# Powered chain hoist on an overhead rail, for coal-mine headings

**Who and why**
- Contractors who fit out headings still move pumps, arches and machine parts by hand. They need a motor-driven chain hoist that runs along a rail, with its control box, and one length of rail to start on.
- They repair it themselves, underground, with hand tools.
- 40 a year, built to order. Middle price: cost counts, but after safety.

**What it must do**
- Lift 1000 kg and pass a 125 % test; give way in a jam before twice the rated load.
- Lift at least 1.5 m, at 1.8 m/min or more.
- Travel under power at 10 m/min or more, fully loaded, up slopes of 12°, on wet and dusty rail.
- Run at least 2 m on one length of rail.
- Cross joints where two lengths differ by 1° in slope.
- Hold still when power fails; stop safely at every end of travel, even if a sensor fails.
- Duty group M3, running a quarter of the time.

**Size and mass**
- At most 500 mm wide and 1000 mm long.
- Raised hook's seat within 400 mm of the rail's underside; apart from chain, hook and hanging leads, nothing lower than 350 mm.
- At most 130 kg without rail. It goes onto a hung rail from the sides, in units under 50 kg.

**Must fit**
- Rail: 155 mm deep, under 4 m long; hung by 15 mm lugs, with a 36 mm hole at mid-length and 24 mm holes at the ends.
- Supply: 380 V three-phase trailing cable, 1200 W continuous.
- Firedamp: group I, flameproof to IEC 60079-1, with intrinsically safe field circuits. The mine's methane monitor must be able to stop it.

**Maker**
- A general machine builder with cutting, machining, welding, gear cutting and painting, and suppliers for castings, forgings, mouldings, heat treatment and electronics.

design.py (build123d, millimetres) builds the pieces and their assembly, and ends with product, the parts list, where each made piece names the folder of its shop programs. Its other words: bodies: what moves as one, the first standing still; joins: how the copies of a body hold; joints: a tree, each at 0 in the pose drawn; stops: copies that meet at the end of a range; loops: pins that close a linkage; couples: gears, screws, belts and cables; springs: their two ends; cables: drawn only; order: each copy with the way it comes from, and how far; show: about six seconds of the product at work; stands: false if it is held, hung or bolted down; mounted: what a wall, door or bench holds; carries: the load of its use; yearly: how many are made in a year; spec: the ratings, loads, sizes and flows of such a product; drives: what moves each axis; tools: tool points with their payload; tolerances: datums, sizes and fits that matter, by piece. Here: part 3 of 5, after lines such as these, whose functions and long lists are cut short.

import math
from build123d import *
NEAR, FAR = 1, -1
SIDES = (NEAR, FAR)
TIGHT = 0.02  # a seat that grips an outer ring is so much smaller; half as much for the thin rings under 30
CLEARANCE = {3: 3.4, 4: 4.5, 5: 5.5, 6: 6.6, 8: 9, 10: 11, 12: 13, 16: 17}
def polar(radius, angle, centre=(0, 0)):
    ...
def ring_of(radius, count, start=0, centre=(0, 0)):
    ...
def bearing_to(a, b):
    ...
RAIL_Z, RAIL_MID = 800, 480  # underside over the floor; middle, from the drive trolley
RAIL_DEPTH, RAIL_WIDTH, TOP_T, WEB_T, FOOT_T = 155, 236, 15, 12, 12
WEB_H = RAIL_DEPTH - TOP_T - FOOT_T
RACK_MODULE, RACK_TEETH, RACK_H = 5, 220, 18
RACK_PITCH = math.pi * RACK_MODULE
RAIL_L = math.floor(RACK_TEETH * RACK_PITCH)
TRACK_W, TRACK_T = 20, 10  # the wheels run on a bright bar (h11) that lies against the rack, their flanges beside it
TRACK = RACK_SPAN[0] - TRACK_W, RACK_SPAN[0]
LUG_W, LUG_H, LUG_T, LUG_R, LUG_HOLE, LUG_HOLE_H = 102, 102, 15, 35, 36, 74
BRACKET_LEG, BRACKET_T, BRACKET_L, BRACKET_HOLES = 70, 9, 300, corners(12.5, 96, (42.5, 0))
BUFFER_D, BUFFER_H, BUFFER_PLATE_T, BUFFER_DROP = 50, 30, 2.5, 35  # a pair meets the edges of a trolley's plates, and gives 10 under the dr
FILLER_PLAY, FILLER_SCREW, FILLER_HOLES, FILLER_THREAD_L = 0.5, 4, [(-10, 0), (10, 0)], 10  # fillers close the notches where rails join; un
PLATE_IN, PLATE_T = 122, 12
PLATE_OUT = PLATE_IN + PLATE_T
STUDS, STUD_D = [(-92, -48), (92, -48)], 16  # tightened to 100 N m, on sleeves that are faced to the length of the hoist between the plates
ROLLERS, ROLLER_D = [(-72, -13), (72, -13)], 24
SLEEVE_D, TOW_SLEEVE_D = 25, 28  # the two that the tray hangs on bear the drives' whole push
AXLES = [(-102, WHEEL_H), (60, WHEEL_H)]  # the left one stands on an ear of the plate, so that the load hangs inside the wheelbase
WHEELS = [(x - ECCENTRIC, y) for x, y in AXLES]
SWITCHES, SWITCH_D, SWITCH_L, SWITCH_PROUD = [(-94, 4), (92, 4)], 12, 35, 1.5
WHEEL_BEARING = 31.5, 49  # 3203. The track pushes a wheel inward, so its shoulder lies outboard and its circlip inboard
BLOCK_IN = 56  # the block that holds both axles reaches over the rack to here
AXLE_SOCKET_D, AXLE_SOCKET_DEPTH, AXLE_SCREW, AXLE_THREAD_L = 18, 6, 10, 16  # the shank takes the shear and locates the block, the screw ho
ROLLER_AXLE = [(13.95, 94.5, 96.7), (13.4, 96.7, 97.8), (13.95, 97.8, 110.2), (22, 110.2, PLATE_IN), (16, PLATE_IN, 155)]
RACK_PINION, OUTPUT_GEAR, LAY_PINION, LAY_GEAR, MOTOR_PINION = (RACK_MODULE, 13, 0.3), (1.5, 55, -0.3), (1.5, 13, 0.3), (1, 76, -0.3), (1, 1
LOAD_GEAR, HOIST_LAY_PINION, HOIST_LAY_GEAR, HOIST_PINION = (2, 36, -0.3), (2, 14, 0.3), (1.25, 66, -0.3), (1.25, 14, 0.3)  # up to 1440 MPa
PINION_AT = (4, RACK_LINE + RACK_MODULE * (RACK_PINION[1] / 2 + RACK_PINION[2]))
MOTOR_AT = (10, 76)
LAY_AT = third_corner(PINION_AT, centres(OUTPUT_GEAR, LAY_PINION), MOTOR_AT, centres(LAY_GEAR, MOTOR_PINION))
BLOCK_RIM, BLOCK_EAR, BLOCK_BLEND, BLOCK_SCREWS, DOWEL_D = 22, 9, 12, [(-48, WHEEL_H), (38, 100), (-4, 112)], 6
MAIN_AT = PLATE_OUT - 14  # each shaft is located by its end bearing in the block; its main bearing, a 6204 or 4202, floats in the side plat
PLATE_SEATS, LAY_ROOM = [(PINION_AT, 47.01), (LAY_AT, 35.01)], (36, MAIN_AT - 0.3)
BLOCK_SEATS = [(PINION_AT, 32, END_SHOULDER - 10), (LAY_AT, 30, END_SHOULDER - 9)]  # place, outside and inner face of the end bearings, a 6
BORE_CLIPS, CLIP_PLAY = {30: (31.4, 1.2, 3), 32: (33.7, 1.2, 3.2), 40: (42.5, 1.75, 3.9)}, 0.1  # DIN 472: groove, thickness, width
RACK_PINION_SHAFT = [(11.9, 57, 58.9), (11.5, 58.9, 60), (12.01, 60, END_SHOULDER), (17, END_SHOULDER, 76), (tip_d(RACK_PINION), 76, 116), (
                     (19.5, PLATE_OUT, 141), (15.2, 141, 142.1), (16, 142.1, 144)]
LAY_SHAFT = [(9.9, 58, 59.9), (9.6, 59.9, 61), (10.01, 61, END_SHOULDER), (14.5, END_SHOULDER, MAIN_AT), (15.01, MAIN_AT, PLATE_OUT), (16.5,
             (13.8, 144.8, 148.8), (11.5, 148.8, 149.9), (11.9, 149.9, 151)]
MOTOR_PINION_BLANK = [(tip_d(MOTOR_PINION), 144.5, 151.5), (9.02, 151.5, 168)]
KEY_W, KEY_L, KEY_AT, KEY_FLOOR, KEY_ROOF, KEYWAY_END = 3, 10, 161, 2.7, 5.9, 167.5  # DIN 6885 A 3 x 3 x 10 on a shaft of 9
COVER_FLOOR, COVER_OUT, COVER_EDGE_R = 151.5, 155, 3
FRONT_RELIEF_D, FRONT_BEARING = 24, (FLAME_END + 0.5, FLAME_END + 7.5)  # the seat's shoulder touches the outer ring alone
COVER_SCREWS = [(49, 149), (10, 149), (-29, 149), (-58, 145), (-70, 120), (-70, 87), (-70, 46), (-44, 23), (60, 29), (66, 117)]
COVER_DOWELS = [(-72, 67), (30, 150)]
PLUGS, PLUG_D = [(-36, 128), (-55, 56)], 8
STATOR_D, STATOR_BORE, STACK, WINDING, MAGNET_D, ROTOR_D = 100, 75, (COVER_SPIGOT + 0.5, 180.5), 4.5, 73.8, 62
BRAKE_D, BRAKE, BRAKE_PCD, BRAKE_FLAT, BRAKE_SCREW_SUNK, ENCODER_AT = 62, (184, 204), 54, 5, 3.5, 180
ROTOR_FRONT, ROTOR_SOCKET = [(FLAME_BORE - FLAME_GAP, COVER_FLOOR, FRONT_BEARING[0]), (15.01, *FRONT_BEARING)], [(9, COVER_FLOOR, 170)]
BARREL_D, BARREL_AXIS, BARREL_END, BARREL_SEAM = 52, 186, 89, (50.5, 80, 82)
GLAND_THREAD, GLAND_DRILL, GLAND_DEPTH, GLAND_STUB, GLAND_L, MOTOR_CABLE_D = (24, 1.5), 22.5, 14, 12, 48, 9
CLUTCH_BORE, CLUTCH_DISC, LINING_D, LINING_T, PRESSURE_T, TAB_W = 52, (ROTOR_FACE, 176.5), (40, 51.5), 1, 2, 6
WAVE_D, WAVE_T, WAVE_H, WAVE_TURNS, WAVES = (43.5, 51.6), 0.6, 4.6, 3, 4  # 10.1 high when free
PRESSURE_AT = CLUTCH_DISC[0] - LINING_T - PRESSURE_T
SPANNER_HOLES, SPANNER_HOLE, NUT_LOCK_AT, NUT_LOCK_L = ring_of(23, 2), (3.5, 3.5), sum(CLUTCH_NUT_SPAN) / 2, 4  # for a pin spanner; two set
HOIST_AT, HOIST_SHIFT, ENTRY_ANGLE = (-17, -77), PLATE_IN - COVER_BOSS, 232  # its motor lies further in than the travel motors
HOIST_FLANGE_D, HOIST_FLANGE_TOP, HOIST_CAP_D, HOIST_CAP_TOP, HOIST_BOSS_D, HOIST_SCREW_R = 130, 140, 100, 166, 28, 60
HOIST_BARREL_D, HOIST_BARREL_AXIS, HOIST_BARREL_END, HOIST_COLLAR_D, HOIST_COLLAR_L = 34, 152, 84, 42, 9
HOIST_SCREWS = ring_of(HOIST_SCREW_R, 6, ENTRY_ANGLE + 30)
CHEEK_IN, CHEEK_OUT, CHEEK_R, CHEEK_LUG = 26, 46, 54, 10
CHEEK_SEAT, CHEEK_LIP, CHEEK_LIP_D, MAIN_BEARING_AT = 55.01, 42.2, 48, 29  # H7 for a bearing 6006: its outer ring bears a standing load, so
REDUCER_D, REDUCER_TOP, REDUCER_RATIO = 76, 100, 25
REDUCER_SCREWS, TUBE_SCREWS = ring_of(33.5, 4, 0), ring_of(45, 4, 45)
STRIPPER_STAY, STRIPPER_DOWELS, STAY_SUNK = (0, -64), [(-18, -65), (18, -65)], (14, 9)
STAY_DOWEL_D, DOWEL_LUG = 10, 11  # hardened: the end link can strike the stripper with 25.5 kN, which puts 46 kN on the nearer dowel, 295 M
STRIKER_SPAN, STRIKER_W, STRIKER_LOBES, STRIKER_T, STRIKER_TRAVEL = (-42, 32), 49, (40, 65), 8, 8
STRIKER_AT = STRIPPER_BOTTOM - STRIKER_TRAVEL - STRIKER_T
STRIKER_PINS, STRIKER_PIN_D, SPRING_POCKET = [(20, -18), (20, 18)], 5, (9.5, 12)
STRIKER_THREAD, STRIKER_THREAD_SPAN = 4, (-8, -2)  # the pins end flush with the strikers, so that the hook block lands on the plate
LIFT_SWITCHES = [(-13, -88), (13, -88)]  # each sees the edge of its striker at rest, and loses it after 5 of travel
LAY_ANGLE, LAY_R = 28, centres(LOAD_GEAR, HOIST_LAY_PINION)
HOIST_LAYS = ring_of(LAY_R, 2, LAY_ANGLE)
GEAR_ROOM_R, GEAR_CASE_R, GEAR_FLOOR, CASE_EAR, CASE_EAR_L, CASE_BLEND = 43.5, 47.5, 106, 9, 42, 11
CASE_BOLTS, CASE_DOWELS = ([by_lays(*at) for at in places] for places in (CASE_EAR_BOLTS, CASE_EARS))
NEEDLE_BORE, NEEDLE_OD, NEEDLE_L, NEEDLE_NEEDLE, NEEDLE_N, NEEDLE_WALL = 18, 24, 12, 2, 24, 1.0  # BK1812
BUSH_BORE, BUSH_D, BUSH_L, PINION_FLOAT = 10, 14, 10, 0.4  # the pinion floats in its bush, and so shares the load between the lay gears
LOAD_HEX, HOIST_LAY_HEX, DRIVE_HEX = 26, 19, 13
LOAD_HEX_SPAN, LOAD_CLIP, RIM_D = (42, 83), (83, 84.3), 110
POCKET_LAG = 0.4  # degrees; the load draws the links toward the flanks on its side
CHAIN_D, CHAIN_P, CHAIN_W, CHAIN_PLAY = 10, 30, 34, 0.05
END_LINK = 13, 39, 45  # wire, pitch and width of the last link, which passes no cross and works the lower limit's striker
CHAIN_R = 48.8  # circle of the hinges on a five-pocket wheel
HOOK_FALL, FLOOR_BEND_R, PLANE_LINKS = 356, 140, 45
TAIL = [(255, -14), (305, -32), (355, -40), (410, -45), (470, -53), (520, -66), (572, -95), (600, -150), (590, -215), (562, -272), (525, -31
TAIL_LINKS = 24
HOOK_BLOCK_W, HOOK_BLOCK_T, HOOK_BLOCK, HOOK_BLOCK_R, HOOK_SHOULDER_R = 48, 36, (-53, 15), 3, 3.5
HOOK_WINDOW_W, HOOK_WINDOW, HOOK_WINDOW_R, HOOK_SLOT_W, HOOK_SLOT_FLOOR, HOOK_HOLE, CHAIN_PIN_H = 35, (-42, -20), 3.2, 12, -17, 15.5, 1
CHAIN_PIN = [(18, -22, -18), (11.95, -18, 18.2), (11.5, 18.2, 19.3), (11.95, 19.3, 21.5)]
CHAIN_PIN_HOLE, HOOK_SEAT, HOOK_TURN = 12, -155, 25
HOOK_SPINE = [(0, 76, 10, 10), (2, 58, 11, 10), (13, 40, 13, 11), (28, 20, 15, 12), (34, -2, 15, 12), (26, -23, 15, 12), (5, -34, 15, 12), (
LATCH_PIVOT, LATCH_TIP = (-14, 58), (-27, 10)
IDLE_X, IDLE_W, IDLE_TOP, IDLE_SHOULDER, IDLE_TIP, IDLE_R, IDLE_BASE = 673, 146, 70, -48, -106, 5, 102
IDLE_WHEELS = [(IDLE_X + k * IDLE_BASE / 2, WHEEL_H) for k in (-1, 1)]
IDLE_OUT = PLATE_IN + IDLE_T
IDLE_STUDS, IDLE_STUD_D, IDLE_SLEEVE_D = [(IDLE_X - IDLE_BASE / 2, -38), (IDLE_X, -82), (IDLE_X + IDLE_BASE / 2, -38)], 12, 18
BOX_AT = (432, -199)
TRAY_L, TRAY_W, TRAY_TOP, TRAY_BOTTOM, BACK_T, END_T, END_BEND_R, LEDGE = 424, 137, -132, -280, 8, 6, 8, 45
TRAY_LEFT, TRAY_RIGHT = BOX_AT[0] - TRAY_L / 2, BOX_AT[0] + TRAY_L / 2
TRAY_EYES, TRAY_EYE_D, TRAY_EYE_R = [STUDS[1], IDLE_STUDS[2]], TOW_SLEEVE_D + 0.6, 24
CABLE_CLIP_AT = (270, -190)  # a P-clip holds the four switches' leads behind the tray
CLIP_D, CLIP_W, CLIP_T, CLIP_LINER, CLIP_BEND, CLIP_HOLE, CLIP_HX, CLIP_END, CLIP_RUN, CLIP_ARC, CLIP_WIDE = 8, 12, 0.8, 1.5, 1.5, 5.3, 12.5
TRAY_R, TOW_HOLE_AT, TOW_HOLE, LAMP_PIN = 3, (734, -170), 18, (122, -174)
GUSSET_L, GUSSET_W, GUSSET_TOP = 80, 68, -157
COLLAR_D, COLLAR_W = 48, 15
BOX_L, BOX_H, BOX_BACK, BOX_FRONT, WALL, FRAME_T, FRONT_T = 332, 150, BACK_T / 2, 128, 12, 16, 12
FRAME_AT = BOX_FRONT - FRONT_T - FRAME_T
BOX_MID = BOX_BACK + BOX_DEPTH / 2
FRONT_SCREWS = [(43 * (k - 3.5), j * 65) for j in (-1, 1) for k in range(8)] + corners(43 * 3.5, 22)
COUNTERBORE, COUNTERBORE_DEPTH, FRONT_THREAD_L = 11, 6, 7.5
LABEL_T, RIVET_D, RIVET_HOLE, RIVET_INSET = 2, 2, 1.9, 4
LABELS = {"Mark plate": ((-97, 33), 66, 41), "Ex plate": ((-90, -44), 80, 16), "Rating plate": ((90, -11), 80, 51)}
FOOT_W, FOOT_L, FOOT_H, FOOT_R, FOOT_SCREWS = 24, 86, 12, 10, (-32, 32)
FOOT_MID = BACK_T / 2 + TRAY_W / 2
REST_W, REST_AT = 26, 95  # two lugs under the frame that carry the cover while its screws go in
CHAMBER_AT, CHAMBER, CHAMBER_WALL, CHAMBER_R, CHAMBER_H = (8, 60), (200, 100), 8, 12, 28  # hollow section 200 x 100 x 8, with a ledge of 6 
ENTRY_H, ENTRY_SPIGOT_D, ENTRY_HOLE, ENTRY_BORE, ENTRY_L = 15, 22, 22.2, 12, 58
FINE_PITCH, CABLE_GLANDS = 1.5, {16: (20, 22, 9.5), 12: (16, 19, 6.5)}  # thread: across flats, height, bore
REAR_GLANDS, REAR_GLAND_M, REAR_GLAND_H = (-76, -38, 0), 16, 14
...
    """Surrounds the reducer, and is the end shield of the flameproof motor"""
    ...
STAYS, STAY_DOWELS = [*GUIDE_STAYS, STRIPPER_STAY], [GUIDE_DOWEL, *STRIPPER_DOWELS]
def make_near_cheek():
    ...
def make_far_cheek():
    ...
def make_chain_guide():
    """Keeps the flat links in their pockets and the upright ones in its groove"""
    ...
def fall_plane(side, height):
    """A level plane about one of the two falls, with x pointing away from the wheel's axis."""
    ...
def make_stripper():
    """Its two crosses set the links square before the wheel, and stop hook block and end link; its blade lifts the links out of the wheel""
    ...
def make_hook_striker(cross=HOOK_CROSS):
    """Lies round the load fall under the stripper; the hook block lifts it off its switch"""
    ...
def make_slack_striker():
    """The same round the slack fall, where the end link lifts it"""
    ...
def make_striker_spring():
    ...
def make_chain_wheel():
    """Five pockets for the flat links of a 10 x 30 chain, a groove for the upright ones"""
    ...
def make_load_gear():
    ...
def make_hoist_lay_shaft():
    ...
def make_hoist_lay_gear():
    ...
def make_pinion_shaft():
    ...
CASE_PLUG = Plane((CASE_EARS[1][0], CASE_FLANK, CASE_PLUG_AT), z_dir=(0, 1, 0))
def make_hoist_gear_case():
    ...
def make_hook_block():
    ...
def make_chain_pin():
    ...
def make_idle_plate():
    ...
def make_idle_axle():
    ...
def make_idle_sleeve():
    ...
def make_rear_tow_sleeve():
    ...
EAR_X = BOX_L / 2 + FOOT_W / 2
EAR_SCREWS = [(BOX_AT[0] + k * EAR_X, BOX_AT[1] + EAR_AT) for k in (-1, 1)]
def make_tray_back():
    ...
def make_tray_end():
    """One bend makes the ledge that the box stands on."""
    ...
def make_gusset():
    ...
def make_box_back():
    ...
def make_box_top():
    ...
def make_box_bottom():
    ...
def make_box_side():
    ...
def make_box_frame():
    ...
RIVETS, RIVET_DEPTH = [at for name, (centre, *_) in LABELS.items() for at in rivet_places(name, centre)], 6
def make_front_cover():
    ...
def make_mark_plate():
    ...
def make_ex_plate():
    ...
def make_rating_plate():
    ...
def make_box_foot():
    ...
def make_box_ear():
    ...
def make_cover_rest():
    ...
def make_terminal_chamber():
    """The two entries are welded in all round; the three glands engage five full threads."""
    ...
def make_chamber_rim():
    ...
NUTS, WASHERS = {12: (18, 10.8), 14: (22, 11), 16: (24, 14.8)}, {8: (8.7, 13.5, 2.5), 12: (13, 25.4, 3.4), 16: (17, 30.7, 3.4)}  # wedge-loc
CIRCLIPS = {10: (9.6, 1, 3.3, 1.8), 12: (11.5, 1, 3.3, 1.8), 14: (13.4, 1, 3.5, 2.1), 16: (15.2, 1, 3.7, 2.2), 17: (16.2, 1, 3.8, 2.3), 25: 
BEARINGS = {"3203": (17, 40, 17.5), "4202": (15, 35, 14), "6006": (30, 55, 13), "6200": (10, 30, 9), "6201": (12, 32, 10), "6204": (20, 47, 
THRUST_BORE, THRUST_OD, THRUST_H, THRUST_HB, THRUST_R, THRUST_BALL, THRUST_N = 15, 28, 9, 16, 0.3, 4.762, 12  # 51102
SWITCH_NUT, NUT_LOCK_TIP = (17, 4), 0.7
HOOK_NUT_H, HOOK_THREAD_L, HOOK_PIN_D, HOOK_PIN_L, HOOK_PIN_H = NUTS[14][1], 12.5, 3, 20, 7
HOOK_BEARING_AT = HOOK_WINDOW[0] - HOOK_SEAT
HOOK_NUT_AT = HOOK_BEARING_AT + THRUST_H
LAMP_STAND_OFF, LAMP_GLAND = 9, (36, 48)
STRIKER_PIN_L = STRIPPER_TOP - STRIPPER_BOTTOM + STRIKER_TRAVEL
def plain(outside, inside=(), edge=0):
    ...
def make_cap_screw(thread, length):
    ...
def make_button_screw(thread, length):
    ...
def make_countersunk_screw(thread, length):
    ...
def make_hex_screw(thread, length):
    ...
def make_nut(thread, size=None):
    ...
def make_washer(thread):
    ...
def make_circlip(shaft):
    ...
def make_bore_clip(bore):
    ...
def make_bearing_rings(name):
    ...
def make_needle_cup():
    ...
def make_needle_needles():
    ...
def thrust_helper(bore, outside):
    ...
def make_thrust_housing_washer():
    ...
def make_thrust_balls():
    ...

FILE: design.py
def make_thrust_shaft_washer():
    return Location((0, 0, THRUST_H), (180, 0, 0)) * thrust_helper(THRUST_BORE, THRUST_OD - 0.2)


def make_stator():
    with BuildPart() as stator:
        revolve(half_section([(STATOR_D - 0.04, *STACK)], [(STATOR_BORE, *STACK)], 0), Axis.Z)
        with Locations((0, 0, sum(STACK) / 2)):
            with PolarLocations(STATOR_BORE / 2, 24):
                Box(2.4, 1.2, STACK[1] - STACK[0], mode=Mode.SUBTRACT)
    return stator.part


def make_winding():
    with BuildPart() as winding:
        revolve(half_section([(STATOR_D - 6, 0, WINDING)], [(STATOR_BORE + 3, 0, WINDING)], 1), Axis.Z)
    return winding.part


def make_magnet_ring():
    span = STACK[0] - 1.5, STACK[1] + 1.5
    return plain([(MAGNET_D, *span)], [(ROTOR_D, *span)])


def make_brake():
    """Its friction disc with the hub, and its coil body with armature and three spacers."""
    lining = BRAKE[1] - 5
    with BuildPart() as body:
        revolve(half_section([(BRAKE_D, BRAKE[0], lining)], [(19, BRAKE[0], lining)]), Axis.Z)
        extrude(discs(BRAKE_SCREWS, 5.5, lining), BRAKE[1] - lining)
        extrude(discs(BRAKE_SCREWS, 3.2, BRAKE[0]), BRAKE[1] - BRAKE[0], mode=Mode.SUBTRACT)
        extrude(discs(BRAKE_SCREWS, 6, BRAKE[0]), BRAKE_SCREW_SUNK, mode=Mode.SUBTRACT)
    with BuildPart() as disc:
        revolve(half_section([(18, lining - 9, lining + 0.05), (47, lining + 0.05, BRAKE[1] - 0.05)], edge=0), Axis.Z)
        with BuildSketch(Plane.XY.offset(BRAKE[0])):
            Circle(6)
            with Locations((BRAKE_FLAT + 0.03, 0)):
                Rectangle(4, 14, align=(Align.MIN, Align.CENTER), mode=Mode.SUBTRACT)
        extrude(amount=BRAKE[1] - BRAKE[0], mode=Mode.SUBTRACT)
    return disc.part, body.part


def make_encoder():
    with BuildPart() as reader:
        with Locations((16.5, 0, BRAKE[0])):
            Box(12, 14, 3.4, align=(Align.MIN, Align.CENTER, Align.MAX))
    return plain([(32, ENCODER_AT, ENCODER_AT + 3)], [(12, ENCODER_AT, ENCODER_AT + 3)]), reader.part


def make_wave_spring():
    """Its turns lie crest to crest, and are drawn as closed rings"""
    rise = (WAVE_H - WAVE_T) / WAVE_TURNS
    wave = (rise - 0.6 * WAVE_T * (1 - 1 / WAVE_TURNS)) / 2
    rims = [Edge.make_spline([(*polar(d / 2, angle), wave + wave * math.cos(math.radians(WAVES * angle))) for angle in range(0, 360, 9)], periodic=True) for d in WAVE_D]
    with BuildPart() as turn:
        extrude(Face.make_surface_from_curves(*rims), WAVE_T, dir=(0, 0, 1))
    with BuildPart() as spring:
        with Locations(*[Pos(0, 0, k * (2 * wave + 0.6 * WAVE_T)) * Rot(0, 0, k * 180 / WAVES) for k in range(WAVE_TURNS)]):
            add(turn.part)
    return spring.part


def make_nut_lock():
    """Set screw, standing on its brass tip."""
    with BuildPart() as screw:
        revolve(half_section([(1.4, 0, NUT_LOCK_TIP), (3, NUT_LOCK_TIP, NUT_LOCK_L)], edge=0), Axis.Z)
        extrude(hexagon(1.5, NUT_LOCK_L), -1.2, mode=Mode.SUBTRACT)
    return screw.part


def make_reducer():
    """Case, input sun and output carrier of the two-stage planetary reducer."""
    with BuildPart() as case:
        revolve(half_section([(CHEEK_LIP_D - 0.04, 43, CHEEK_OUT), (REDUCER_D, CHEEK_OUT, REDUCER_TOP)], [(40, 43, 47), (44.1, 47, 72), (16.1, 72, REDUCER_TOP)], 0), Axis.Z)
        extrude(discs(REDUCER_SCREWS, 5, CHEEK_OUT), 14, mode=Mode.SUBTRACT)
    with BuildPart() as carrier:
        revolve(half_section([(44, 47, 72)], edge=0), Axis.Z)
        extrude(hexagon(DRIVE_HEX, 47), 19, mode=Mode.SUBTRACT)
    with BuildPart() as sun:
        revolve(half_section([(16, 72.5, REDUCER_TOP), (ROTOR_SOCKET[0][0] - 0.02, REDUCER_TOP, MOTOR_PINION_BLANK[1][2] + HOIST_SHIFT)], edge=0), Axis.Z)
        extrude(key_seat(HOIST_SHIFT), KEY_W, dir=(1, 0, 0), mode=Mode.SUBTRACT)
    return case.part, sun.part, carrier.part


def make_key():
    with BuildPart() as key:
        with BuildSketch():
            SlotOverall(KEY_L, KEY_W)
        extrude(amount=KEY_W)
        chamfer(key.edges().group_by(Axis.Z)[0] + key.edges().group_by(Axis.Z)[-1], 0.2)
    return key.part


def make_chain_link(wire=CHAIN_D, pitch=CHAIN_P, width=CHAIN_W):
    bend = (width - wire) / 2
    side = (pitch + wire) / 2 - bend
    with BuildPart() as link:
        with BuildLine(Plane.XZ):
            Line((-bend, 0), (-bend, side))
            ThreePointArc((-bend, side), (0, side + bend), (bend, side))
            Line((bend, side), (bend, -side))
            ThreePointArc((bend, -side), (0, -side - bend), (-bend, -side))
            Line((-bend, -side), (-bend, 0))
        with BuildSketch():
            with Locations((-bend, 0)):
                Circle(wire / 2)
        sweep()
    return link.part


def make_striker_pin():
    """Shoulder screw ISO 7379, standing on its shoulder's end."""
    with BuildPart() as screw:
        revolve(half_section([(STRIKER_THREAD, *STRIKER_THREAD_SPAN), (3, STRIKER_THREAD_SPAN[1], 0), (STRIKER_PIN_D, 0, STRIKER_PIN_L), (9, STRIKER_PIN_L, STRIKER_PIN_L + 4)], edge=0), Axis.Z)
        extrude(hexagon(2.5, STRIKER_PIN_L + 4), -2, mode=Mode.SUBTRACT)
    return screw.part


def hook_pin_hole(height):
    with BuildSketch(Plane.XZ) as hole:
        with Locations((0, height)):
            Circle(HOOK_PIN_D / 2)
    return hole.sketch


def make_hook_nut():
    """Drilled together with the hook's shank for the pin that locks it."""
    with BuildPart() as nut:
        add(make_nut(14))
        extrude(hook_pin_hole(HOOK_PIN_H), HOOK_PIN_L, both=True, mode=Mode.SUBTRACT)
    return nut.part


def make_hook_pin():
    with BuildPart() as pin:
        revolve(half_section([(HOOK_PIN_D, -HOOK_PIN_L / 2, HOOK_PIN_L / 2)], [(0.6 * HOOK_PIN_D, -HOOK_PIN_L / 2, HOOK_PIN_L / 2)], 0.2), Axis.Z)
        Box(0.4, HOOK_PIN_D, HOOK_PIN_L, align=(Align.CENTER, Align.MIN, Align.CENTER), mode=Mode.SUBTRACT)
    return pin.part


def make_hook():
    """Forged shank hook, about the centre of its seat; the shank is threaded M14 x 1.5."""
    spine = [Vector(x, 0, z) for x, z, *_ in HOOK_SPINE]
    ways = [Vector(0, 0, -1), *(b - a for a, b in zip(spine, spine[2:])), spine[-1] - spine[-2]]
    top = HOOK_BLOCK[0] - HOOK_SEAT - 0.5
    with BuildPart() as hook:
        for at, way, (*_, deep, wide) in zip(spine, ways, HOOK_SPINE):
            with BuildSketch(Plane(at, x_dir=(0, 1, 0), z_dir=way)):
                Ellipse(wide, deep + 0.01)
        loft()
        revolve(half_section([(21, HOOK_SPINE[0][1] - 3, top), (THRUST_BORE, top, HOOK_NUT_AT), (14, HOOK_NUT_AT, HOOK_NUT_AT + HOOK_THREAD_L)], edge=0), Axis.Z)
        extrude(hook_pin_hole(HOOK_NUT_AT + HOOK_PIN_H), HOOK_PIN_L, both=True, mode=Mode.SUBTRACT)
        with BuildSketch(Plane.XZ):
            with Locations((LATCH_PIVOT[0] + 3.5, LATCH_PIVOT[1])):
                SlotCenterToCenter(7, 7)
        extrude(amount=3, both=True)
        extrude(Plane.XZ * discs([LATCH_PIVOT], 3), 5.5, both=True)
    return hook.part


def make_latch():
    length = math.dist(LATCH_PIVOT, LATCH_TIP)
    plane = Plane.XZ.location * Pos(*LATCH_PIVOT) * Rot(0, 0, bearing_to(LATCH_PIVOT, LATCH_TIP))
    with BuildPart() as latch:
        with BuildSketch(Plane(plane)):
            Circle(3.5)
            Polygon((0, -3.5), (length, -1.5), (length, 0), (0, 1), align=None)
            Circle(1.55, mode=Mode.SUBTRACT)
        extrude(amount=4.5, both=True)
        with BuildSketch(Plane(plane)):
            Circle(5)
        extrude(amount=3.1, both=True, mode=Mode.SUBTRACT)
    return latch.part


def make_lamp():
    """Flameproof lamp with its ring and guard, and its glass, about the pin that it hangs on."""
    with BuildPart() as body:
        revolve(half_section([(38, -72, -66), (33, -66, -52), (24, -52, -44), (17, -44, -34), (6, -34, -17.5)], edge=1.5), Axis.Z)
        with Locations(Plane.XZ.location * Pos(0, -6)):
            Torus(12, 2)
        with Locations(Plane.XZ.location * Pos(0, -LAMP_GLAND[1])):
            Cylinder(3.5, 2 * LAMP_GLAND[0])
        extrude(discs(ring_of(16.5, 6), 2, -72), -42)
        for z in (-88, -102):
            revolve(half_section([(36, z - 2, z)], [(30, z - 2, z)], 0), Axis.Z)
        revolve(half_section([(18, -126, -122), (28, -122, -117), (36, -117, -114)], edge=1), Axis.Z)
    with BuildPart() as glass:
        revolve(half_section([(29, -113, -72)], edge=4), Axis.Z)
    return body.part, glass.part


def make_collar():
    """The screw across its slit is not drawn"""
    with BuildPart() as collar:
        revolve(half_section([(COLLAR_D, 0, COLLAR_W)], [(TOW_SLEEVE_D, 0, COLLAR_W)]), Axis.Z)
        Box(COLLAR_D, 1.5, 3 * COLLAR_W, align=(Align.MIN, Align.CENTER, Align.CENTER), mode=Mode.SUBTRACT)
    return collar.part


def make_motor_gland():
    """Body, cap nut, and a tapered bend relief with a bell mouth."""
    bore, tail = MOTOR_CABLE_D / 2 + 0.25, [(8.5, 20), (6.5, GLAND_L - 4), (8, GLAND_L - 1), (8, GLAND_L)]
    with BuildPart() as gland:
        revolve(half_section([(GLAND_THREAD[0], -GLAND_STUB, 0), (29, 0, 10), (21, 10, 20)], edge=1), Axis.Z)
        with BuildSketch(Plane.XZ):
            Polygon((0, 20), *tail, (0, GLAND_L), align=None)
        revolve(axis=Axis.Z)
        Hole(bore)
    return gland.part


def make_box_gland(thread):
    flats, high, bore = CABLE_GLANDS[thread]
    with BuildPart() as gland:
        revolve(half_section([(thread, -WALL, 0), (flats - 1, 0, high)], edge=1), Axis.Z)
        extrude(hexagon(flats, 0), 4)
        extrude(hexagon(flats, high / 2), high / 3)
        Hole(bore / 2)
    return gland.part

def make_clip_band():
    r, b = CLIP_D / 2 + CLIP_LINER + CLIP_T / 2, CLIP_BEND + CLIP_T / 2  # to the middle of the band: the loop, the upper leg's bend
    zl, zu = r + CLIP_T / 2, 1.5 * CLIP_T + 0.2
    fall = math.asin((zl - zu - b) / (r + b))
    xb = (r + b) * math.cos(fall)
    deg = math.degrees(fall)
    with BuildPart() as band:
        with BuildLine(Plane.XZ) as path:
            Line((CLIP_END, CLIP_T / 2), (0, CLIP_T / 2))
            CenterArc((0, zl), r, -90, -270 - deg)
            CenterArc((xb, zu + b), b, 180 - deg, 90 + deg)
            Line((xb, zu), (CLIP_END, zu))
        with BuildSketch(Plane(origin=(CLIP_END, 0, CLIP_T / 2), x_dir=(0, 1, 0), z_dir=(-1, 0, 0))):
            Rectangle(CLIP_W, CLIP_T)
        sweep(path=path.line)
        with Locations((CLIP_HX, 0)):
            Cylinder(CLIP_HOLE / 2, 10, mode=Mode.SUBTRACT)
        fillet(band.edges().filter_by(Axis.Z).group_by(Axis.X)[-1], 0.4 * CLIP_W)  # the legs' rounded ends
    return band.part


def make_clip_liner():
    r = CLIP_D / 2 + CLIP_LINER  # the band's inside
    zl = r + CLIP_T
    with BuildPart() as liner:
        with BuildSketch(Plane.YZ) as channel:  # a channel that grips the band's edges
            with Locations((0, (CLIP_T + CLIP_LINER - 0.8) / 2)):
                Rectangle(CLIP_WIDE, CLIP_T + CLIP_LINER + 0.8)
            with Locations((0, CLIP_T / 2)):
                Rectangle(CLIP_W + 0.1, CLIP_T + 0.1, mode=Mode.SUBTRACT)
            with Locations((0, -0.5)):
                Rectangle(CLIP_W - 4, 1.2, mode=Mode.SUBTRACT)
        extrude(amount=CLIP_RUN)
        revolve(channel.sketch, axis=Axis((0, 0, zl), (0, 1, 0)), revolution_arc=CLIP_ARC)
        split(bisect_by=Plane.XY)  # the screw presses the lips flat on the face below
    return liner.part


def make_plug():
    with BuildPart() as plug:
        revolve(half_section([(PLUG_D, -3.5, 0), (12, 0, 3)], edge=0.8), Axis.Z)
        extrude(hexagon(4, 3), -3, mode=Mode.SUBTRACT)
    return plug.part


def make_entry():
    """Flameproof weld-in entry with a bolted gland, outward along z from the chamber's wall."""
    with BuildPart() as entry:
        revolve(half_section([(ENTRY_SPIGOT_D, -CHAMBER_WALL, 0), (25, 0, 38), (29.5, 38, 50), (26, 50, ENTRY_L)], edge=0), Axis.Z)
        with BuildSketch(Plane.XY.offset(15)):
            RectangleRounded(56, 29, 3)
        extrude(amount=17)
        with BuildSketch(Plane.XY.offset(32)):
            with GridLocations(42, 0, 2, 1):
                RegularPolygon(5, 6, major_radius=False)
        extrude(amount=4)
        with BuildSketch(Plane.YZ):
            with Locations(*[(k * 7, 23.5) for k in (-1, 1)]):
                Circle(2.5)
        extrude(amount=29.5, both=True)  # heads of the cable clamp's screws
        Hole(ENTRY_BORE / 2)
    return entry.part


def make_post(thread, high, stud):
    with BuildPart() as post:
        extrude(hexagon(thread + 3, 0), high)
        extrude(discs([(0, 0)], thread), -stud)
        extrude(discs([(0, 0)], thread, high), -1.8 * thread, mode=Mode.SUBTRACT)
    return post.part


def make_unit(size, screws, thread, ribs=0):
    """A cased electric unit standing on z = 0, notched down to its base at each screw."""
    notch = 4 * thread - 2
    with BuildPart() as unit:
        Box(*size, align=(Align.CENTER, Align.CENTER, Align.MIN))
        if ribs:
            with Locations((0, 0, size[2])):
                with GridLocations((size[0] - 2 * notch) / ribs, 0, ribs - 1, 1):
                    Box(1.5, size[1], 6, mode=Mode.SUBTRACT)
        with Locations(*[(*at, TAB_T) for at in screws]):
            Box(notch, notch, size[2], align=(Align.CENTER, Align.CENTER, Align.MIN), mode=Mode.SUBTRACT)
        extrude(discs(screws, CLEARANCE[thread]), TAB_T, mode=Mode.SUBTRACT)
    return unit.part


# The chain's run: up from the hook, over the wheel, down, and away along the floor
HOOK_X, HOIST_Z = HOIST_AT[0] - CHAIN_R, RAIL_Z + HOIST_AT[1]
HOOK_Z = HOIST_Z - HOOK_FALL


def chain_way(run):
    """(x, z) at that length of run past the level of the wheel's axis."""
    over, drop, bend = math.pi * CHAIN_R, HOIST_Z - CHAIN_W / 2 - FLOOR_BEND_R, math.pi * FLOOR_BEND_R / 2
    slack_x = HOIST_AT[0] + CHAIN_R
    if run < 0:
        return HOOK_X, HOIST_Z + run
    if run < over:
        return polar(CHAIN_R, 180 - 180 * run / over, (HOIST_AT[0], HOIST_Z))
    if run < over + drop:
        return slack_x, HOIST_Z - run + over
    if run < over + drop + bend:
        return polar(FLOOR_BEND_R, 180 + 90 * (run - over - drop) / bend, (slack_x + FLOOR_BEND_R, HOIST_Z - drop))
    return slack_x + FLOOR_BEND_R + run - over - drop - bend, CHAIN_W / 2


def tail_way(run):
    for a, b in zip(TAIL_COURSE, TAIL_COURSE[1:]):
        if run < math.dist(a, b):
            break
        run -= math.dist(a, b)
    return polar(run, bearing_to(a, b), a)


def stepped(way, run, chords):
    """Points along a way that lie those chords apart."""
    points = [way(run)]
    for chord in chords:
        low, high = run, run + 1.3 * chord
        for _ in range(30):
            run = (low + high) / 2
            low, high = (run, high) if math.dist(way(run), points[-1]) < chord else (low, run)
        points.append(way(run))
    return points


SHORT_CHORD, LONG_CHORD = CHAIN_P - CHAIN_D - 2 * CHAIN_PLAY, CHAIN_P + CHAIN_D


def chain_hinges(lift):
    return stepped(chain_way, -HOOK_FALL - lift, [(SHORT_CHORD, LONG_CHORD)[k % 2] for k in range(PLANE_LINKS)])


def link_angles(lift):
    hinges = chain_hinges(lift)
    return [(90 - bearing_to(a, b) + 45) % 360 - 45 for a, b in zip(hinges, hinges[1:])]


def chain_bends(lift):
    """How far each link has turned against the one before it."""
    turned = [0, *(now - drawn for now, drawn in zip(link_angles(lift), link_angles(0)))]
    return [b - a for a, b in zip(turned, turned[1:])]


def middle(a, b):
    return (a[0] + b[0]) / 2, (a[1] + b[1]) / 2


HINGES = chain_hinges(0)
TAIL_COURSE = [(HINGES[-1][0] + CHAIN_D + CHAIN_PLAY, 0), *TAIL]
TAIL_HINGES = stepped(tail_way, 0, [(SHORT_CHORD, LONG_CHORD)[k % 2] for k in range(TAIL_LINKS)])
LINKS = [Pos(middle(a, b)[0], 0, middle(a, b)[1]) * Rot(0, angle, 0) * Rot(0, 0, 90 * (k % 2)) for k, (a, b, angle) in enumerate(zip(HINGES, HINGES[1:], link_angles(0)))]
LINKS += [Pos(*middle(a, b), CHAIN_W / 2) * Rot(0, 0, bearing_to(a, b)) * Rot(0, 90, 0) * Rot(0, 0, 90 * ((k + 1) % 2)) for k, (a, b) in enumerate(zip(TAIL_HINGES, TAIL_HINGES[1:]))]
END_LINK_AT = LINKS[-1] * Pos(0, 0, (CHAIN_P + END_LINK[1]) / 2 - CHAIN_PLAY) * Rot(0, 0, 90)


# Where the teeth stand
def meshed(gear, at, other, other_at, other_turn):
    toward = bearing_to(other_at, at)
    return toward + 180 - 180 / gear[1] - (other_turn - toward) * other[1] / gear[1]


PINION_TURN = -90 + math.degrees((RAIL_MID - PINION_AT[0]) % RACK_PITCH / (RACK_MODULE * RACK_PINION[1] / 2))
LAY_TURN = meshed(LAY_PINION, LAY_AT, OUTPUT_GEAR, PINION_AT, PINION_TURN)
MOTOR_TURN = meshed(MOTOR_PINION, MOTOR_AT, LAY_GEAR, LAY_AT, LAY_TURN)
WHEEL_TURN = bearing_to((HOIST_AT[0], HOIST_Z), max((middle(HINGES[k], HINGES[k + 1]) for k in range(1, PLANE_LINKS, 2)), key=lambda at: at[1])) - POCKET_LAG
HOIST_LAY_TURN = meshed(HOIST_LAY_PINION, HOIST_LAYS[0], LOAD_GEAR, (0, 0), WHEEL_TURN)
DRIVE_TURN = meshed(HOIST_PINION, (0, 0), HOIST_LAY_GEAR, HOIST_LAYS[0], HOIST_LAY_TURN)

# Places
RAIL = Location((0, 0, RAIL_Z), (90, 0, 0))
BOX = RAIL * Pos(*BOX_AT)
OVER = Rot(180, 0, 0)
HOOK_BLOCK_AT = Pos(HOOK_X, 0, HOOK_Z)
HOOK_AT = HOOK_BLOCK_AT * Pos(0, 0, HOOK_SEAT) * Rot(0, 0, HOOK_TURN)
LAMP_AT = Pos(LAMP_PIN[0], -BACK_T / 2 - LAMP_STAND_OFF + 2.5, RAIL_Z + LAMP_PIN[1])
ENDS = [Pos(RAIL_MID, 0, RAIL_Z) * Rot(0, 0, turn) for turn in (180, 0)]
BRACKETS = [end * Pos(RAIL_L / 2 - BRACKET_LEG, 0, 0) * OVER for end in ENDS]


def on(side, at=(0, 0), out=0, turn=0):
    """A place on one side of the rail, with z pointing away from its centre plane."""
    return RAIL * Pos(*at) * Rot(0, 0, turn) * (OVER if side == FAR else Location()) * Pos(0, 0, out)


def both(places, out=0, turn=0):
    return [on(side, at, out, turn) for side in SIDES for at in places]


def unturned(side, inner, outer):
    """For a flat piece that serves both sides the same way up."""
    return RAIL * Pos(0, 0, 0 if side == NEAR else -inner - outer)


def upright(x, height, forward):
    return BOX * Pos(x, height, forward) * Rot(-90, 0, 0)


STATORS = [*both([MOTOR_AT]), on(NEAR, HOIST_AT, HOIST_SHIFT, ENTRY_ANGLE)]
ROTORS = [*both([MOTOR_AT], 0, MOTOR_TURN), on(NEAR, HOIST_AT, HOIST_SHIFT)]
GLANDS = [*(at * barrel_plane(BARREL_AXIS, BARREL_END).location for at in STATORS[:2]), on(NEAR, HOIST_AT, 0, ENTRY_ANGLE) * barrel_plane(HOIST_BARREL_AXIS, HOIST_BARREL_END).location]
ALL_WHEELS, ALL_AXLES = both(WHEELS) + both(IDLE_WHEELS), both(AXLES) + both(IDLE_WHEELS)
LAYS = [on(FAR, at, 0, HOIST_LAY_TURN + 180 * k) for k, at in enumerate(about_hoist(HOIST_LAYS))]
CHAMBER_PLACE = upright(CHAMBER_AT[0], BOX_H / 2, CHAMBER_AT[1])
ENTRIES = [CHAMBER_PLACE * Plane((k * CHAMBER[0] / 2, 0, ENTRY_H), x_dir=(0, 1, 0), z_dir=(k, 0, 0)).location for k in (-1, 1)]
SIDE_WALLS = [BOX * Pos(k * BOX_L / 2, 0, BOX_MID) * Rot(0, -90 * k, 0) for k in (-1, 1)]
SWITCH_PLACES = [*(on(FAR, at, PLATE_IN - SWITCH_PROUD) for at in SWITCHES), *(on(NEAR, at, CHEEK_IN) for at in about_hoist(LIFT_SWITCHES))]
SWITCH_NUTS = [*(on(FAR, at, PLATE_OUT) for at in SWITCHES), *(on(NEAR, at, CHEEK_OUT) for at in about_hoist(LIFT_SWITCHES))]
STRIKERS = [on(NEAR, HOIST_AT) * fall_plane(side, STRIKER_AT).location for side in (-1, 1)]
GEAR_CASE = on(FAR, HOIST_AT, 0, LAY_ANGLE)
SAFE_GLAND_PLACES = [upright(x, -BOX_H / 2, SAFE_GLAND_AT) * OVER for x in SAFE_GLANDS]
UNITS = CHASSIS_AT + CHASSIS_T
STUD_L, IDLE_STUD_L, STAY_DOWEL_L, DOWEL_L = 310, 295, 90, 20

if __name__ == "__main__":
    rack, track, end_lug, bracket = make_rack(), make_track_strip(), make_end_lug(), make_buffer_bracket()
    wheel, axle, idle_axle, roller, roller_axle, nut_lock = make_wheel(), make_wheel_axle(), make_idle_axle(), make_roller(), make_roller_axle(), make_nut_lock()
    rack_pinion, output_gear, lay_shaft, lay_gear, motor_pinion = make_rack_pinion(), make_output_gear(), make_lay_shaft(), make_lay_gear(), make_motor_pinion()
    housing, cable_barrel, rotor_shaft, stator, winding, magnet_ring = make_motor_housing(), make_cable_barrel(), make_rotor_shaft(), make_stator(), make_winding(), make_magnet_ring()
    (brake_disc, brake_body), (encoder_ring, encoder_reader), (reducer_case, sun, carrier) = make_brake(), make_encoder(), make_reducer()
    hoist_lay_shaft, hoist_lay_gear, link, idle_sleeve, idle_plate = make_hoist_lay_shaft(), make_hoist_lay_gear(), make_chain_link(), make_idle_sleeve(), make_idle_plate()
    rings, clips, bore_clips = {name: make_bearing_rings(name) for name in BEARINGS}, {shaft: make_circlip(shaft) for shaft in CIRCLIPS}, {bore: make_bore_clip(bore) for bore in BORE_CLIPS}
    needles, needle_cup, (lamp_body, lamp_glass), key, switch_nut = make_needle_needles(), make_needle_cup(), make_lamp(), make_key(), make_nut(SWITCH_D, SWITCH_NUT)
    tray_end, gusset, box_side, foot, ear, rest = make_tray_end(), make_gusset(), make_box_side(), make_box_foot(), make_box_ear(), make_cover_rest()
    striker_spring, striker_pin, lining = make_striker_spring(), make_striker_pin(), plain([(LINING_D[1], 0, LINING_T)], [(LINING_D[0], 0, LINING_T)])
    gland, rear_gland, safe_gland, plug, entry, switch = make_motor_gland(), make_box_gland(REAR_GLAND_M), make_box_gland(SAFE_GLAND_M), make_plug(), make_entry(), plain([(SWITCH_D, 0, SWITCH_L)])
    buffer_plate, buffer_face = plain([(10, -BRACKET_T, 0), (BUFFER_D, 0, BUFFER_PLATE_T)]), plain([(BUFFER_D, BUFFER_H - BUFFER_PLATE_T, BUFFER_H)])
    buffer = plain([(BUFFER_D, BUFFER_PLATE_T, BUFFER_H - BUFFER_PLATE_T)])
    dowel, stay_dowel, thrust_washer = plain([(DOWEL_D, 0, DOWEL_L)], edge=0.5), plain([(STAY_DOWEL_D, 0, STAY_DOWEL_L)], edge=0.5), plain([(30, 0.05, 0.95)], [(NEEDLE_BORE + 0.1, 0.05, 0.95)])
    stud, idle_stud, rivet = plain([(STUD_D, -STUD_L, 0)], edge=1), plain([(IDLE_STUD_D, -IDLE_STUD_L, 0)], edge=1), plain([(RIVET_D, -RIVET_DEPTH, 0), (2 * RIVET_D, 0, 1.2)], edge=0.4)
    nut, idle_nut, washer, idle_washer, block_washer = make_nut(STUD_D), make_nut(IDLE_STUD_D), make_washer(STUD_D), make_washer(IDLE_STUD_D), make_washer(8)
    m3x6, m3x8, m3x20, m4x8, m6x12, m8x80, m8x100 = (make_cap_screw(*size) for size in ((3, 6), (3, 8), (3, 20), (4, 8), (6, 12), (8, 80), (8, 100)))
    m4x12, m4x16, m5x30, m8x30 = (make_countersunk_screw(*size) for size in ((4, 12), (4, 16), (5, 30), (8, 30)))
    m5x10, m8x16, m10x20 = (make_hex_screw(*size) for size in ((5, 10), (8, 16), (10, 20)))
    cover_screw, cap_screw, idle_screw = (make_button_screw(*size) for size in ((4, 30), (5, 25), (AXLE_SCREW, 20)))
    collar, post, board_post, driver = make_collar(), make_post(4, POST_H, POST_STUD), make_post(3, BOARD_POST, CHASSIS_T), make_unit(DRIVER_SIZE, DRIVER_HOLES, 3, 6)
    bushings = {name: CHAMBER_PLACE * Pos(*at) * plain([(d, -WALL, 0), (d + 4, 0, 3)], [(bore, -WALL, 3)], 1) for name, (at, d, bore) in BUSHINGS.items()}
    terminals = {name: CHAMBER_PLACE * Pos(*at) * make_unit(size, end_holes(size), 3, ways) for (name, (at, size)), ways in zip(TERMINALS.items(), TERMINAL_ROWS)}
    buffers = [at * Plane((0, y, z), z_dir=(-1, 0, 0)).location for at in BRACKETS for y, z in BUFFER_HOLES]
    filler, fillers = make_notch_filler(), [at * FILLER_ON_BRACKET.location for at in BRACKETS]
    pinion_bearings, lay_bearings = (both([at], MAIN_AT) for at, _ in PLATE_SEATS)
    pinion_ends, lay_ends = (both([at], face) for at, _, face in BLOCK_SEATS)
    pinion_rings, lay_rings = ([place * bore_clips[seat] for place in both([at], face - BORE_CLIPS[seat][1])] for at, seat, face in BLOCK_SEATS)
    needle_places = [at * end for at in LAYS for end in (Pos(0, 0, CHEEK_OUT - NEEDLE_L), Pos(0, 0, GEAR_FLOOR + NEEDLE_L) * OVER)]
    striker_pins = [at * Pos(*hole, STRIKER_T) for at in STRIKERS for hole in STRIKER_PINS]
    cable_clip_at = on(FAR, CABLE_CLIP_AT, BACK_T / 2, 90)
    assembly = Compound(children=[
        Pos(RAIL_MID, 0, RAIL_Z) * make_lower_flange(),  # Lower flange-1
        RAIL * Pos(RAIL_MID, FOOT_T + WEB_H / 2) * make_web(),  # Web-1
        Pos(RAIL_MID, 0, RAIL_Z + RAIL_DEPTH - TOP_T / 2) * make_top_flange(),  # Top flange-1
        *[end * Pos(0, 0, FOOT_T) * rack for end in ENDS],  # Rack
        *[end * Pos(0, sum(TRACK) / 2, FOOT_T + TRACK_T / 2) * track for end in ENDS],  # Track strip
        RAIL * Pos(RAIL_MID, RAIL_DEPTH, -LUG_T / 2) * make_lug(),  # Lug-1
        *[end * Pos(RAIL_L / 2, LUG_T / 2, RAIL_DEPTH) * Rot(90, 0, 0) * end_lug for end in ENDS],  # End lug
        *[at * bracket for at in BRACKETS],  # Buffer bracket
        *[at * Pos(*hole, BRACKET_T) * m10x20 for at in BRACKETS for hole in BRACKET_HOLES],  # Bracket screw
        *[at * buffer_plate for at in buffers],  # Buffer plate
        *[at * buffer for at in buffers],  # Buffer
        *[at * buffer_face for at in buffers],  # Buffer face
        *[at * filler for at in fillers],  # Notch filler
        *[at * Pos(*hole) * OVER * m4x16 for at in fillers for hole in FILLER_HOLES],  # Filler screw
        RAIL * make_near_side_plate(),  # Near side plate-1
        unturned(FAR, PLATE_IN, PLATE_OUT) * make_far_side_plate(),  # Far side plate-1
        *[at * wheel for at in ALL_WHEELS[:4]],  # Wheel
        *[at * wheel for at in ALL_WHEELS[4:]],  # Idle wheel
        *[at * axle for at in ALL_AXLES[:4]],  # Wheel axle
        *[at * idle_axle for at in ALL_AXLES[4:]],  # Idle axle
        *[at * Pos(0, 0, PLATE_OUT) * m10x20 for at in ALL_AXLES[:4]],  # Axle screw
        *[at * Pos(0, 0, IDLE_OUT) * idle_screw for at in ALL_AXLES[4:]],  # Idle axle screw
        *[at * Pos(0, 0, WHEEL_BEARING[0]) * rings["3203"][0] for at in ALL_WHEELS],  # Wheel bearing inner
        *[at * Pos(0, 0, WHEEL_BEARING[0]) * rings["3203"][1] for at in ALL_WHEELS],  # Wheel bearing outer
        *[at * Pos(0, 0, WHEEL_GROOVE[1] + CLIP_PLAY) * bore_clips[40] for at in ALL_WHEELS],  # Wheel bearing ring
        *[at * Pos(0, 0, WHEEL_BEARING[0] - 1) * clips[17] for at in ALL_WHEELS],  # Wheel circlip
        *[at * roller for at in both(ROLLERS)],  # Anti-lift roller
        *[at * roller_axle for at in both(ROLLERS)],  # Roller axle
        *[at * clips[14] for at in both(ROLLERS, ROLLER_AXLE[1][2] - 1)],  # Roller circlip
        on(NEAR, STUDS[0]) * make_spacer_sleeve(),  # Spacer sleeve-1
        on(NEAR, STUDS[1]) * make_front_tow_sleeve(),  # Front tow sleeve-1
        *[on(NEAR, at, STUD_L / 2) * stud for at in STUDS],  # Frame stud
        *[at * washer for at in both(STUDS, PLATE_OUT) + both(ROLLERS, PLATE_OUT)],  # Frame washer
        *[at * nut for at in both(STUDS, PLATE_OUT + WASHERS[STUD_D][2]) + both(ROLLERS, PLATE_OUT + WASHERS[STUD_D][2])],  # Frame nut
        *[at * switch for at in SWITCH_PLACES],  # Limit switch
        *[at * switch_nut for at in SWITCH_NUTS],  # Switch nut
        on(NEAR) * make_near_bearing_block(),  # Near bearing block-1
        on(FAR) * make_far_bearing_block(),  # Far bearing block-1
        *[at * OVER * block_washer for at in both(BLOCK_SCREWS, BLOCK_IN)],  # Block washer
        *[at * OVER * m8x80 for at in both(BLOCK_SCREWS, BLOCK_IN - WASHERS[8][2])],  # Block screw
        *[at * dowel for at in both(COVER_DOWELS, PLATE_OUT - DOWEL_L / 2) + [on(FAR, at, face - DOWEL_L / 2) for face in (CHEEK_OUT, PLATE_IN) for at in about_hoist(CASE_DOWELS)]],  # Dowel
        *[ring for ring in pinion_rings],  # Pinion end ring
        *[ring for ring in lay_rings],  # Lay end ring
        *[at * rings["6201"][0] for at in pinion_ends],  # Pinion end bearing inner
        *[at * rings["6201"][1] for at in pinion_ends],  # Pinion end bearing outer
        *[at * rings["6200"][0] for at in lay_ends],  # Lay end bearing inner
        *[at * rings["6200"][1] for at in lay_ends],  # Lay end bearing outer
        *[at * rings["6204"][0] for at in pinion_bearings],  # Pinion bearing inner
        *[at * rings["6204"][1] for at in pinion_bearings],  # Pinion bearing outer
        *[at * rings["4202"][0] for at in lay_bearings],  # Lay bearing inner
        *[at * rings["4202"][1] for at in lay_bearings],  # Lay bearing outer
        *[at * rack_pinion for at in both([PINION_AT], 0, PINION_TURN)],  # Rack pinion
        *[at * output_gear for at in both([PINION_AT], 0, PINION_TURN)],  # Output gear
        *[at * clips[16] for at in both([PINION_AT], RACK_PINION_SHAFT[-2][1])],  # Output circlip
        *[at * Pos(0, 0, -1) * clips[12] for at in pinion_ends],  # Pinion circlip
        *[at * lay_shaft for at in both([LAY_AT], 0, LAY_TURN)],  # Lay shaft
        *[at * lay_gear for at in both([LAY_AT], 0, LAY_TURN)],  # Lay gear
        *[at * Pos(0, 0, -1) * clips[10] for at in lay_ends],  # Lay shaft circlip
        *[at * clips[12] for at in both([LAY_AT], LAY_SHAFT[-2][1])],  # Lay gear circlip
        *[at * motor_pinion for at in ROTORS[:2]],  # Motor pinion
        *[at * Pos(KEY_FLOOR, 0, KEY_AT) * Rot(0, 90, 0) * key for at in ROTORS[:2]],  # Key
        on(NEAR) * make_near_gear_cover(),  # Near gear cover-1
        on(FAR) * make_far_gear_cover(),  # Far gear cover-1
        *[at * cover_screw for at in both(COVER_SCREWS, COVER_OUT)],  # Cover screw
        *[at * plug for at in both(PLUGS, COVER_OUT) + [GEAR_CASE * CASE_PLUG.location]],  # Grease plug
        *[at * housing for at in STATORS[:2]],  # Motor housing
        *[at * barrel_plane(BARREL_AXIS).location * cable_barrel for at in STATORS[:2]],  # Cable barrel
        *[at * OVER * m4x12 for at in both(COVER_HOUSING_SCREWS, COVER_FLOOR)],  # Housing screw
        *[at * gland for at in GLANDS],  # Cable gland
        *[at * stator for at in STATORS],  # Stator
        *[at * Pos(0, 0, out) * winding for at in STATORS for out in (STACK[0] - WINDING, STACK[1])],  # Stator winding
        *[at * magnet_ring for at in ROTORS],  # Magnet ring
        *[at * rotor_shaft for at in ROTORS[:2]],  # Rotor shaft
        ROTORS[2] * make_clutch_shaft(),  # Clutch shaft-1
        ROTORS[2] * make_clutch_drum(),  # Clutch drum-1
        *[ROTORS[2] * Pos(0, 0, out) * lining for out in (CLUTCH_DISC[1], CLUTCH_DISC[0] - LINING_T)],  # Clutch lining
        ROTORS[2] * make_pressure_ring(),  # Pressure ring-1
        ROTORS[2] * Pos(0, 0, PRESSURE_AT - WAVE_H) * make_wave_spring(),  # Clutch spring-1
        ROTORS[2] * make_clutch_nut(),  # Clutch nut-1
        *[ROTORS[2] * plane.location * nut_lock for plane in NUT_LOCKS],  # Clutch set screw
        *[at * Pos(0, 0, FRONT_BEARING[0]) * rings["6902"][0] for at in ROTORS],  # Front bearing inner
        *[at * Pos(0, 0, FRONT_BEARING[0]) * rings["6902"][1] for at in STATORS],  # Front bearing outer
        *[at * Pos(0, 0, BRAKE[1]) * rings["6900"][0] for at in ROTORS],  # Rear bearing inner
        *[at * Pos(0, 0, BRAKE[1]) * rings["6900"][1] for at in STATORS],  # Rear bearing outer
        *[at * brake_body for at in STATORS],  # Brake body
        *[at * brake_disc for at in ROTORS],  # Brake disc
        *[at * Pos(*hole, BRAKE[0] + BRAKE_SCREW_SUNK) * OVER * m3x20 for at in STATORS for hole in BRAKE_SCREWS],  # Brake screw
        *[at * encoder_ring for at in ROTORS],  # Encoder ring
        *[at * encoder_reader for at in STATORS],  # Encoder reader
        on(NEAR, HOIST_AT, 0, ENTRY_ANGLE) * make_brake_cap(),  # Brake cap-1
        on(NEAR, HOIST_AT, 0, ENTRY_ANGLE) * barrel_plane(HOIST_BARREL_AXIS).location * make_cable_boss(),  # Cable boss-1
        *[on(NEAR, at, HOIST_FLANGE_TOP) * cap_screw for at in about_hoist(HOIST_SCREWS)],  # Brake cap screw
        on(NEAR, HOIST_AT) * make_hoist_barrel(),  # Hoist barrel-1
        on(NEAR, HOIST_AT) * reducer_case,  # Reducer case-1
        on(NEAR, HOIST_AT) * sun,  # Reducer sun-1
        ROTORS[2] * Pos(KEY_FLOOR, 0, KEY_AT) * Rot(0, 90, 0) * key,  # Reducer key-1
        on(NEAR, HOIST_AT, 0, DRIVE_TURN) * carrier,  # Reducer carrier-1
        on(NEAR, HOIST_AT) * make_near_cheek(),  # Near cheek-1
        on(FAR, HOIST_AT) * make_far_cheek(),  # Far cheek-1
        *[on(NEAR, at, CHEEK_IN) * OVER * m8x30 for at in about_hoist(TUBE_SCREWS)],  # Barrel screw
        *[on(NEAR, at, CHEEK_IN) * OVER * m5x30 for at in about_hoist(REDUCER_SCREWS)],  # Reducer screw
        on(NEAR, HOIST_AT) * make_chain_guide(),  # Chain guide-1
        on(NEAR, HOIST_AT) * make_stripper(),  # Stripper-1
        STRIKERS[0] * make_hook_striker(),  # Hook striker-1
        STRIKERS[1] * make_slack_striker(),  # Slack striker-1
        *[at * striker_pin for at in striker_pins],  # Striker pin
        *[at * striker_spring for at in striker_pins],  # Striker spring

        *[on(FAR, at, CHEEK_OUT - STAY_SUNK[1]) * m8x80 for at in about_hoist(STAYS)],  # Stay screw
        *[on(NEAR, at, -STAY_DOWEL_L / 2) * stay_dowel for at in about_hoist(STAY_DOWELS)],  # Stay dowel
        on(FAR, HOIST_AT, 0, WHEEL_TURN) * make_chain_wheel(),  # Chain wheel-1
        *[at * rings["6006"][0] for at in both([HOIST_AT], MAIN_BEARING_AT)],  # Main bearing inner
        *[at * rings["6006"][1] for at in both([HOIST_AT], MAIN_BEARING_AT)],  # Main bearing outer
        on(FAR, HOIST_AT, 0, WHEEL_TURN) * make_load_gear(),  # Load gear-1
        on(FAR, HOIST_AT, LOAD_CLIP[0]) * clips[25],  # Load gear circlip-1
        *[at * hoist_lay_shaft for at in LAYS],  # Hoist lay shaft
        *[at * hoist_lay_gear for at in LAYS],  # Hoist lay gear
        *[at * needles for at in needle_places],  # Needle cage
        *[at * needle_cup for at in needle_places],  # Needle cup
        *[at * Pos(0, 0, out) * thrust_washer for at in LAYS for out in (CHEEK_OUT, GEAR_FLOOR - 1)],  # Thrust washer
        on(FAR, HOIST_AT, 0, DRIVE_TURN) * make_pinion_shaft(),  # Pinion shaft-1
        on(FAR, HOIST_AT, GEAR_FLOOR) * plain([(BUSH_D + 2 * TIGHT, 0, BUSH_L)], [(BUSH_BORE, 0, BUSH_L)], 0.4),  # Pinion bush-1
        GEAR_CASE * make_hoist_gear_case(),  # Hoist gear case-1
        *[on(FAR, at, PLATE_OUT) * m8x100 for at in about_hoist(CASE_BOLTS)],  # Gear case screw
        *[at * link for at in LINKS],  # Chain link
        END_LINK_AT * make_chain_link(*END_LINK),  # End link-1
        HOOK_BLOCK_AT * make_hook_block(),  # Hook block-1
        HOOK_BLOCK_AT * Pos(0, 0, CHAIN_PIN_H) * Rot(-90, 0, 0) * make_chain_pin(),  # Chain pin-1
        HOOK_BLOCK_AT * Pos(0, CHAIN_PIN[2][1], CHAIN_PIN_H) * Rot(-90, 0, 0) * clips[12],  # Chain pin circlip-1
        HOOK_AT * Pos(0, 0, HOOK_BEARING_AT) * make_thrust_housing_washer(),  # Thrust bearing seat-1
        HOOK_AT * Pos(0, 0, HOOK_BEARING_AT) * make_thrust_balls(),  # Thrust bearing balls-1
        HOOK_AT * Pos(0, 0, HOOK_BEARING_AT) * make_thrust_shaft_washer(),  # Thrust bearing top-1
        HOOK_AT * Pos(0, 0, HOOK_NUT_AT) * make_hook_nut(),  # Hook nut-1
        HOOK_AT * Pos(0, 0, HOOK_NUT_AT + HOOK_PIN_H) * Rot(90, 0, 0) * make_hook_pin(),  # Hook pin-1
        HOOK_AT * make_hook(),  # Hook-1
        HOOK_AT * make_latch(),  # Hook latch-1
        *[at * idle_plate for at in (RAIL, RAIL * Pos(2 * IDLE_X, 0) * Rot(0, 180, 0))],  # Idle plate
        *[on(NEAR, at) * idle_sleeve for at in IDLE_STUDS[:2]],  # Idle sleeve
        on(NEAR, IDLE_STUDS[2]) * make_rear_tow_sleeve(),  # Rear tow sleeve-1
        *[on(NEAR, at, IDLE_STUD_L / 2) * idle_stud for at in IDLE_STUDS],  # Idle stud
        *[at * idle_washer for at in both(IDLE_STUDS, IDLE_OUT)],  # Idle washer
        *[at * idle_nut for at in both(IDLE_STUDS, IDLE_OUT + WASHERS[IDLE_STUD_D][2])],  # Idle nut
        RAIL * Pos(0, 0, -BACK_T / 2) * make_tray_back(),  # Tray back-1
        *[Pos(x, -FOOT_MID, RAIL_Z + TRAY_BOTTOM) * Rot(0, 0, turn) * tray_end for x, turn in ((TRAY_LEFT, 0), (TRAY_RIGHT, 180))],  # Tray end
        Pos(TRAY_LEFT, -BACK_T / 2, RAIL_Z + GUSSET_TOP - END_T) * Rot(0, 0, 180) * gusset,  # Gusset-1
        Pos(TRAY_RIGHT, -BACK_T / 2, RAIL_Z + GUSSET_TOP) * OVER * gusset,  # Gusset-2
        *[at * collar for at in both(TRAY_EYES, BACK_T / 2 + 0.2)],  # Collar
        cable_clip_at * make_clip_band(),  # Cable clip-1
        cable_clip_at * make_clip_liner(),  # Cable clip liner-1
        cable_clip_at * Pos(CLIP_HX, 0, 2 * CLIP_T + 0.2) * make_button_screw(5, 8),  # Cable clip screw-1
        on(NEAR, LAMP_PIN, BACK_T / 2) * plain([(6, -BACK_T, 0), (7.9, 0, LAMP_STAND_OFF), (22, LAMP_STAND_OFF, LAMP_STAND_OFF + 2)]),  # Lamp pin-1
        LAMP_AT * lamp_body,  # Lamp-1
        LAMP_AT * lamp_glass,  # Lamp glass-1
        BOX * Pos(0, 0, BOX_BACK) * make_box_back(),  # Box back-1
        upright(0, BOX_H / 2 - WALL, BOX_MID) * make_box_top(),  # Box top-1
        upright(0, -BOX_H / 2, BOX_MID) * make_box_bottom(),  # Box bottom-1
        *[at * box_side for at in SIDE_WALLS],  # Box side
        BOX * Pos(0, 0, FRAME_AT) * make_box_frame(),  # Box frame-1
        *[upright(k * EAR_X, -BOX_H / 2, FOOT_MID) * Rot(0, 0, turn) * foot for k, turn in ((-1, 180), (1, 0))],  # Box foot
        *[upright(k * EAR_X, -BOX_H / 2 - END_T, FOOT_MID) * Pos(0, y) * OVER * m8x16 for k in (-1, 1) for y in FOOT_SCREWS],  # Foot screw with thread lock
        *[on(NEAR, at, BOX_BACK) * ear for at in EAR_SCREWS],  # Box ear
        *[on(NEAR, at, BOX_BACK + BACK_T) * m8x16 for at in EAR_SCREWS],  # Ear screw
        *[upright(k * REST_AT, -(BOX_H + END_T) / 2, BOX_FRONT - FRONT_T) * rest for k in (-1, 1)],  # Cover rest
        BOX * Pos(0, 0, FRAME_AT + FRAME_T) * make_front_cover(),  # Front cover-1
        *[BOX * Pos(*at, BOX_FRONT - COUNTERBORE_DEPTH) * m6x12 for at in FRONT_SCREWS],  # Front screw
        BOX * Pos(*LABELS["Mark plate"][0], BOX_FRONT) * make_mark_plate(),  # Mark plate-1
        BOX * Pos(*LABELS["Ex plate"][0], BOX_FRONT) * make_ex_plate(),  # Ex plate-1
        BOX * Pos(*LABELS["Rating plate"][0], BOX_FRONT) * make_rating_plate(),  # Rating plate-1
        *[BOX * Pos(*at, BOX_FRONT + LABEL_T) * rivet for at in RIVETS],  # Drive rivet
        CHAMBER_PLACE * make_terminal_chamber(),  # Terminal chamber-1
        CHAMBER_PLACE * Pos(0, 0, CHAMBER_H) * make_chamber_rim(),  # Chamber rim-1
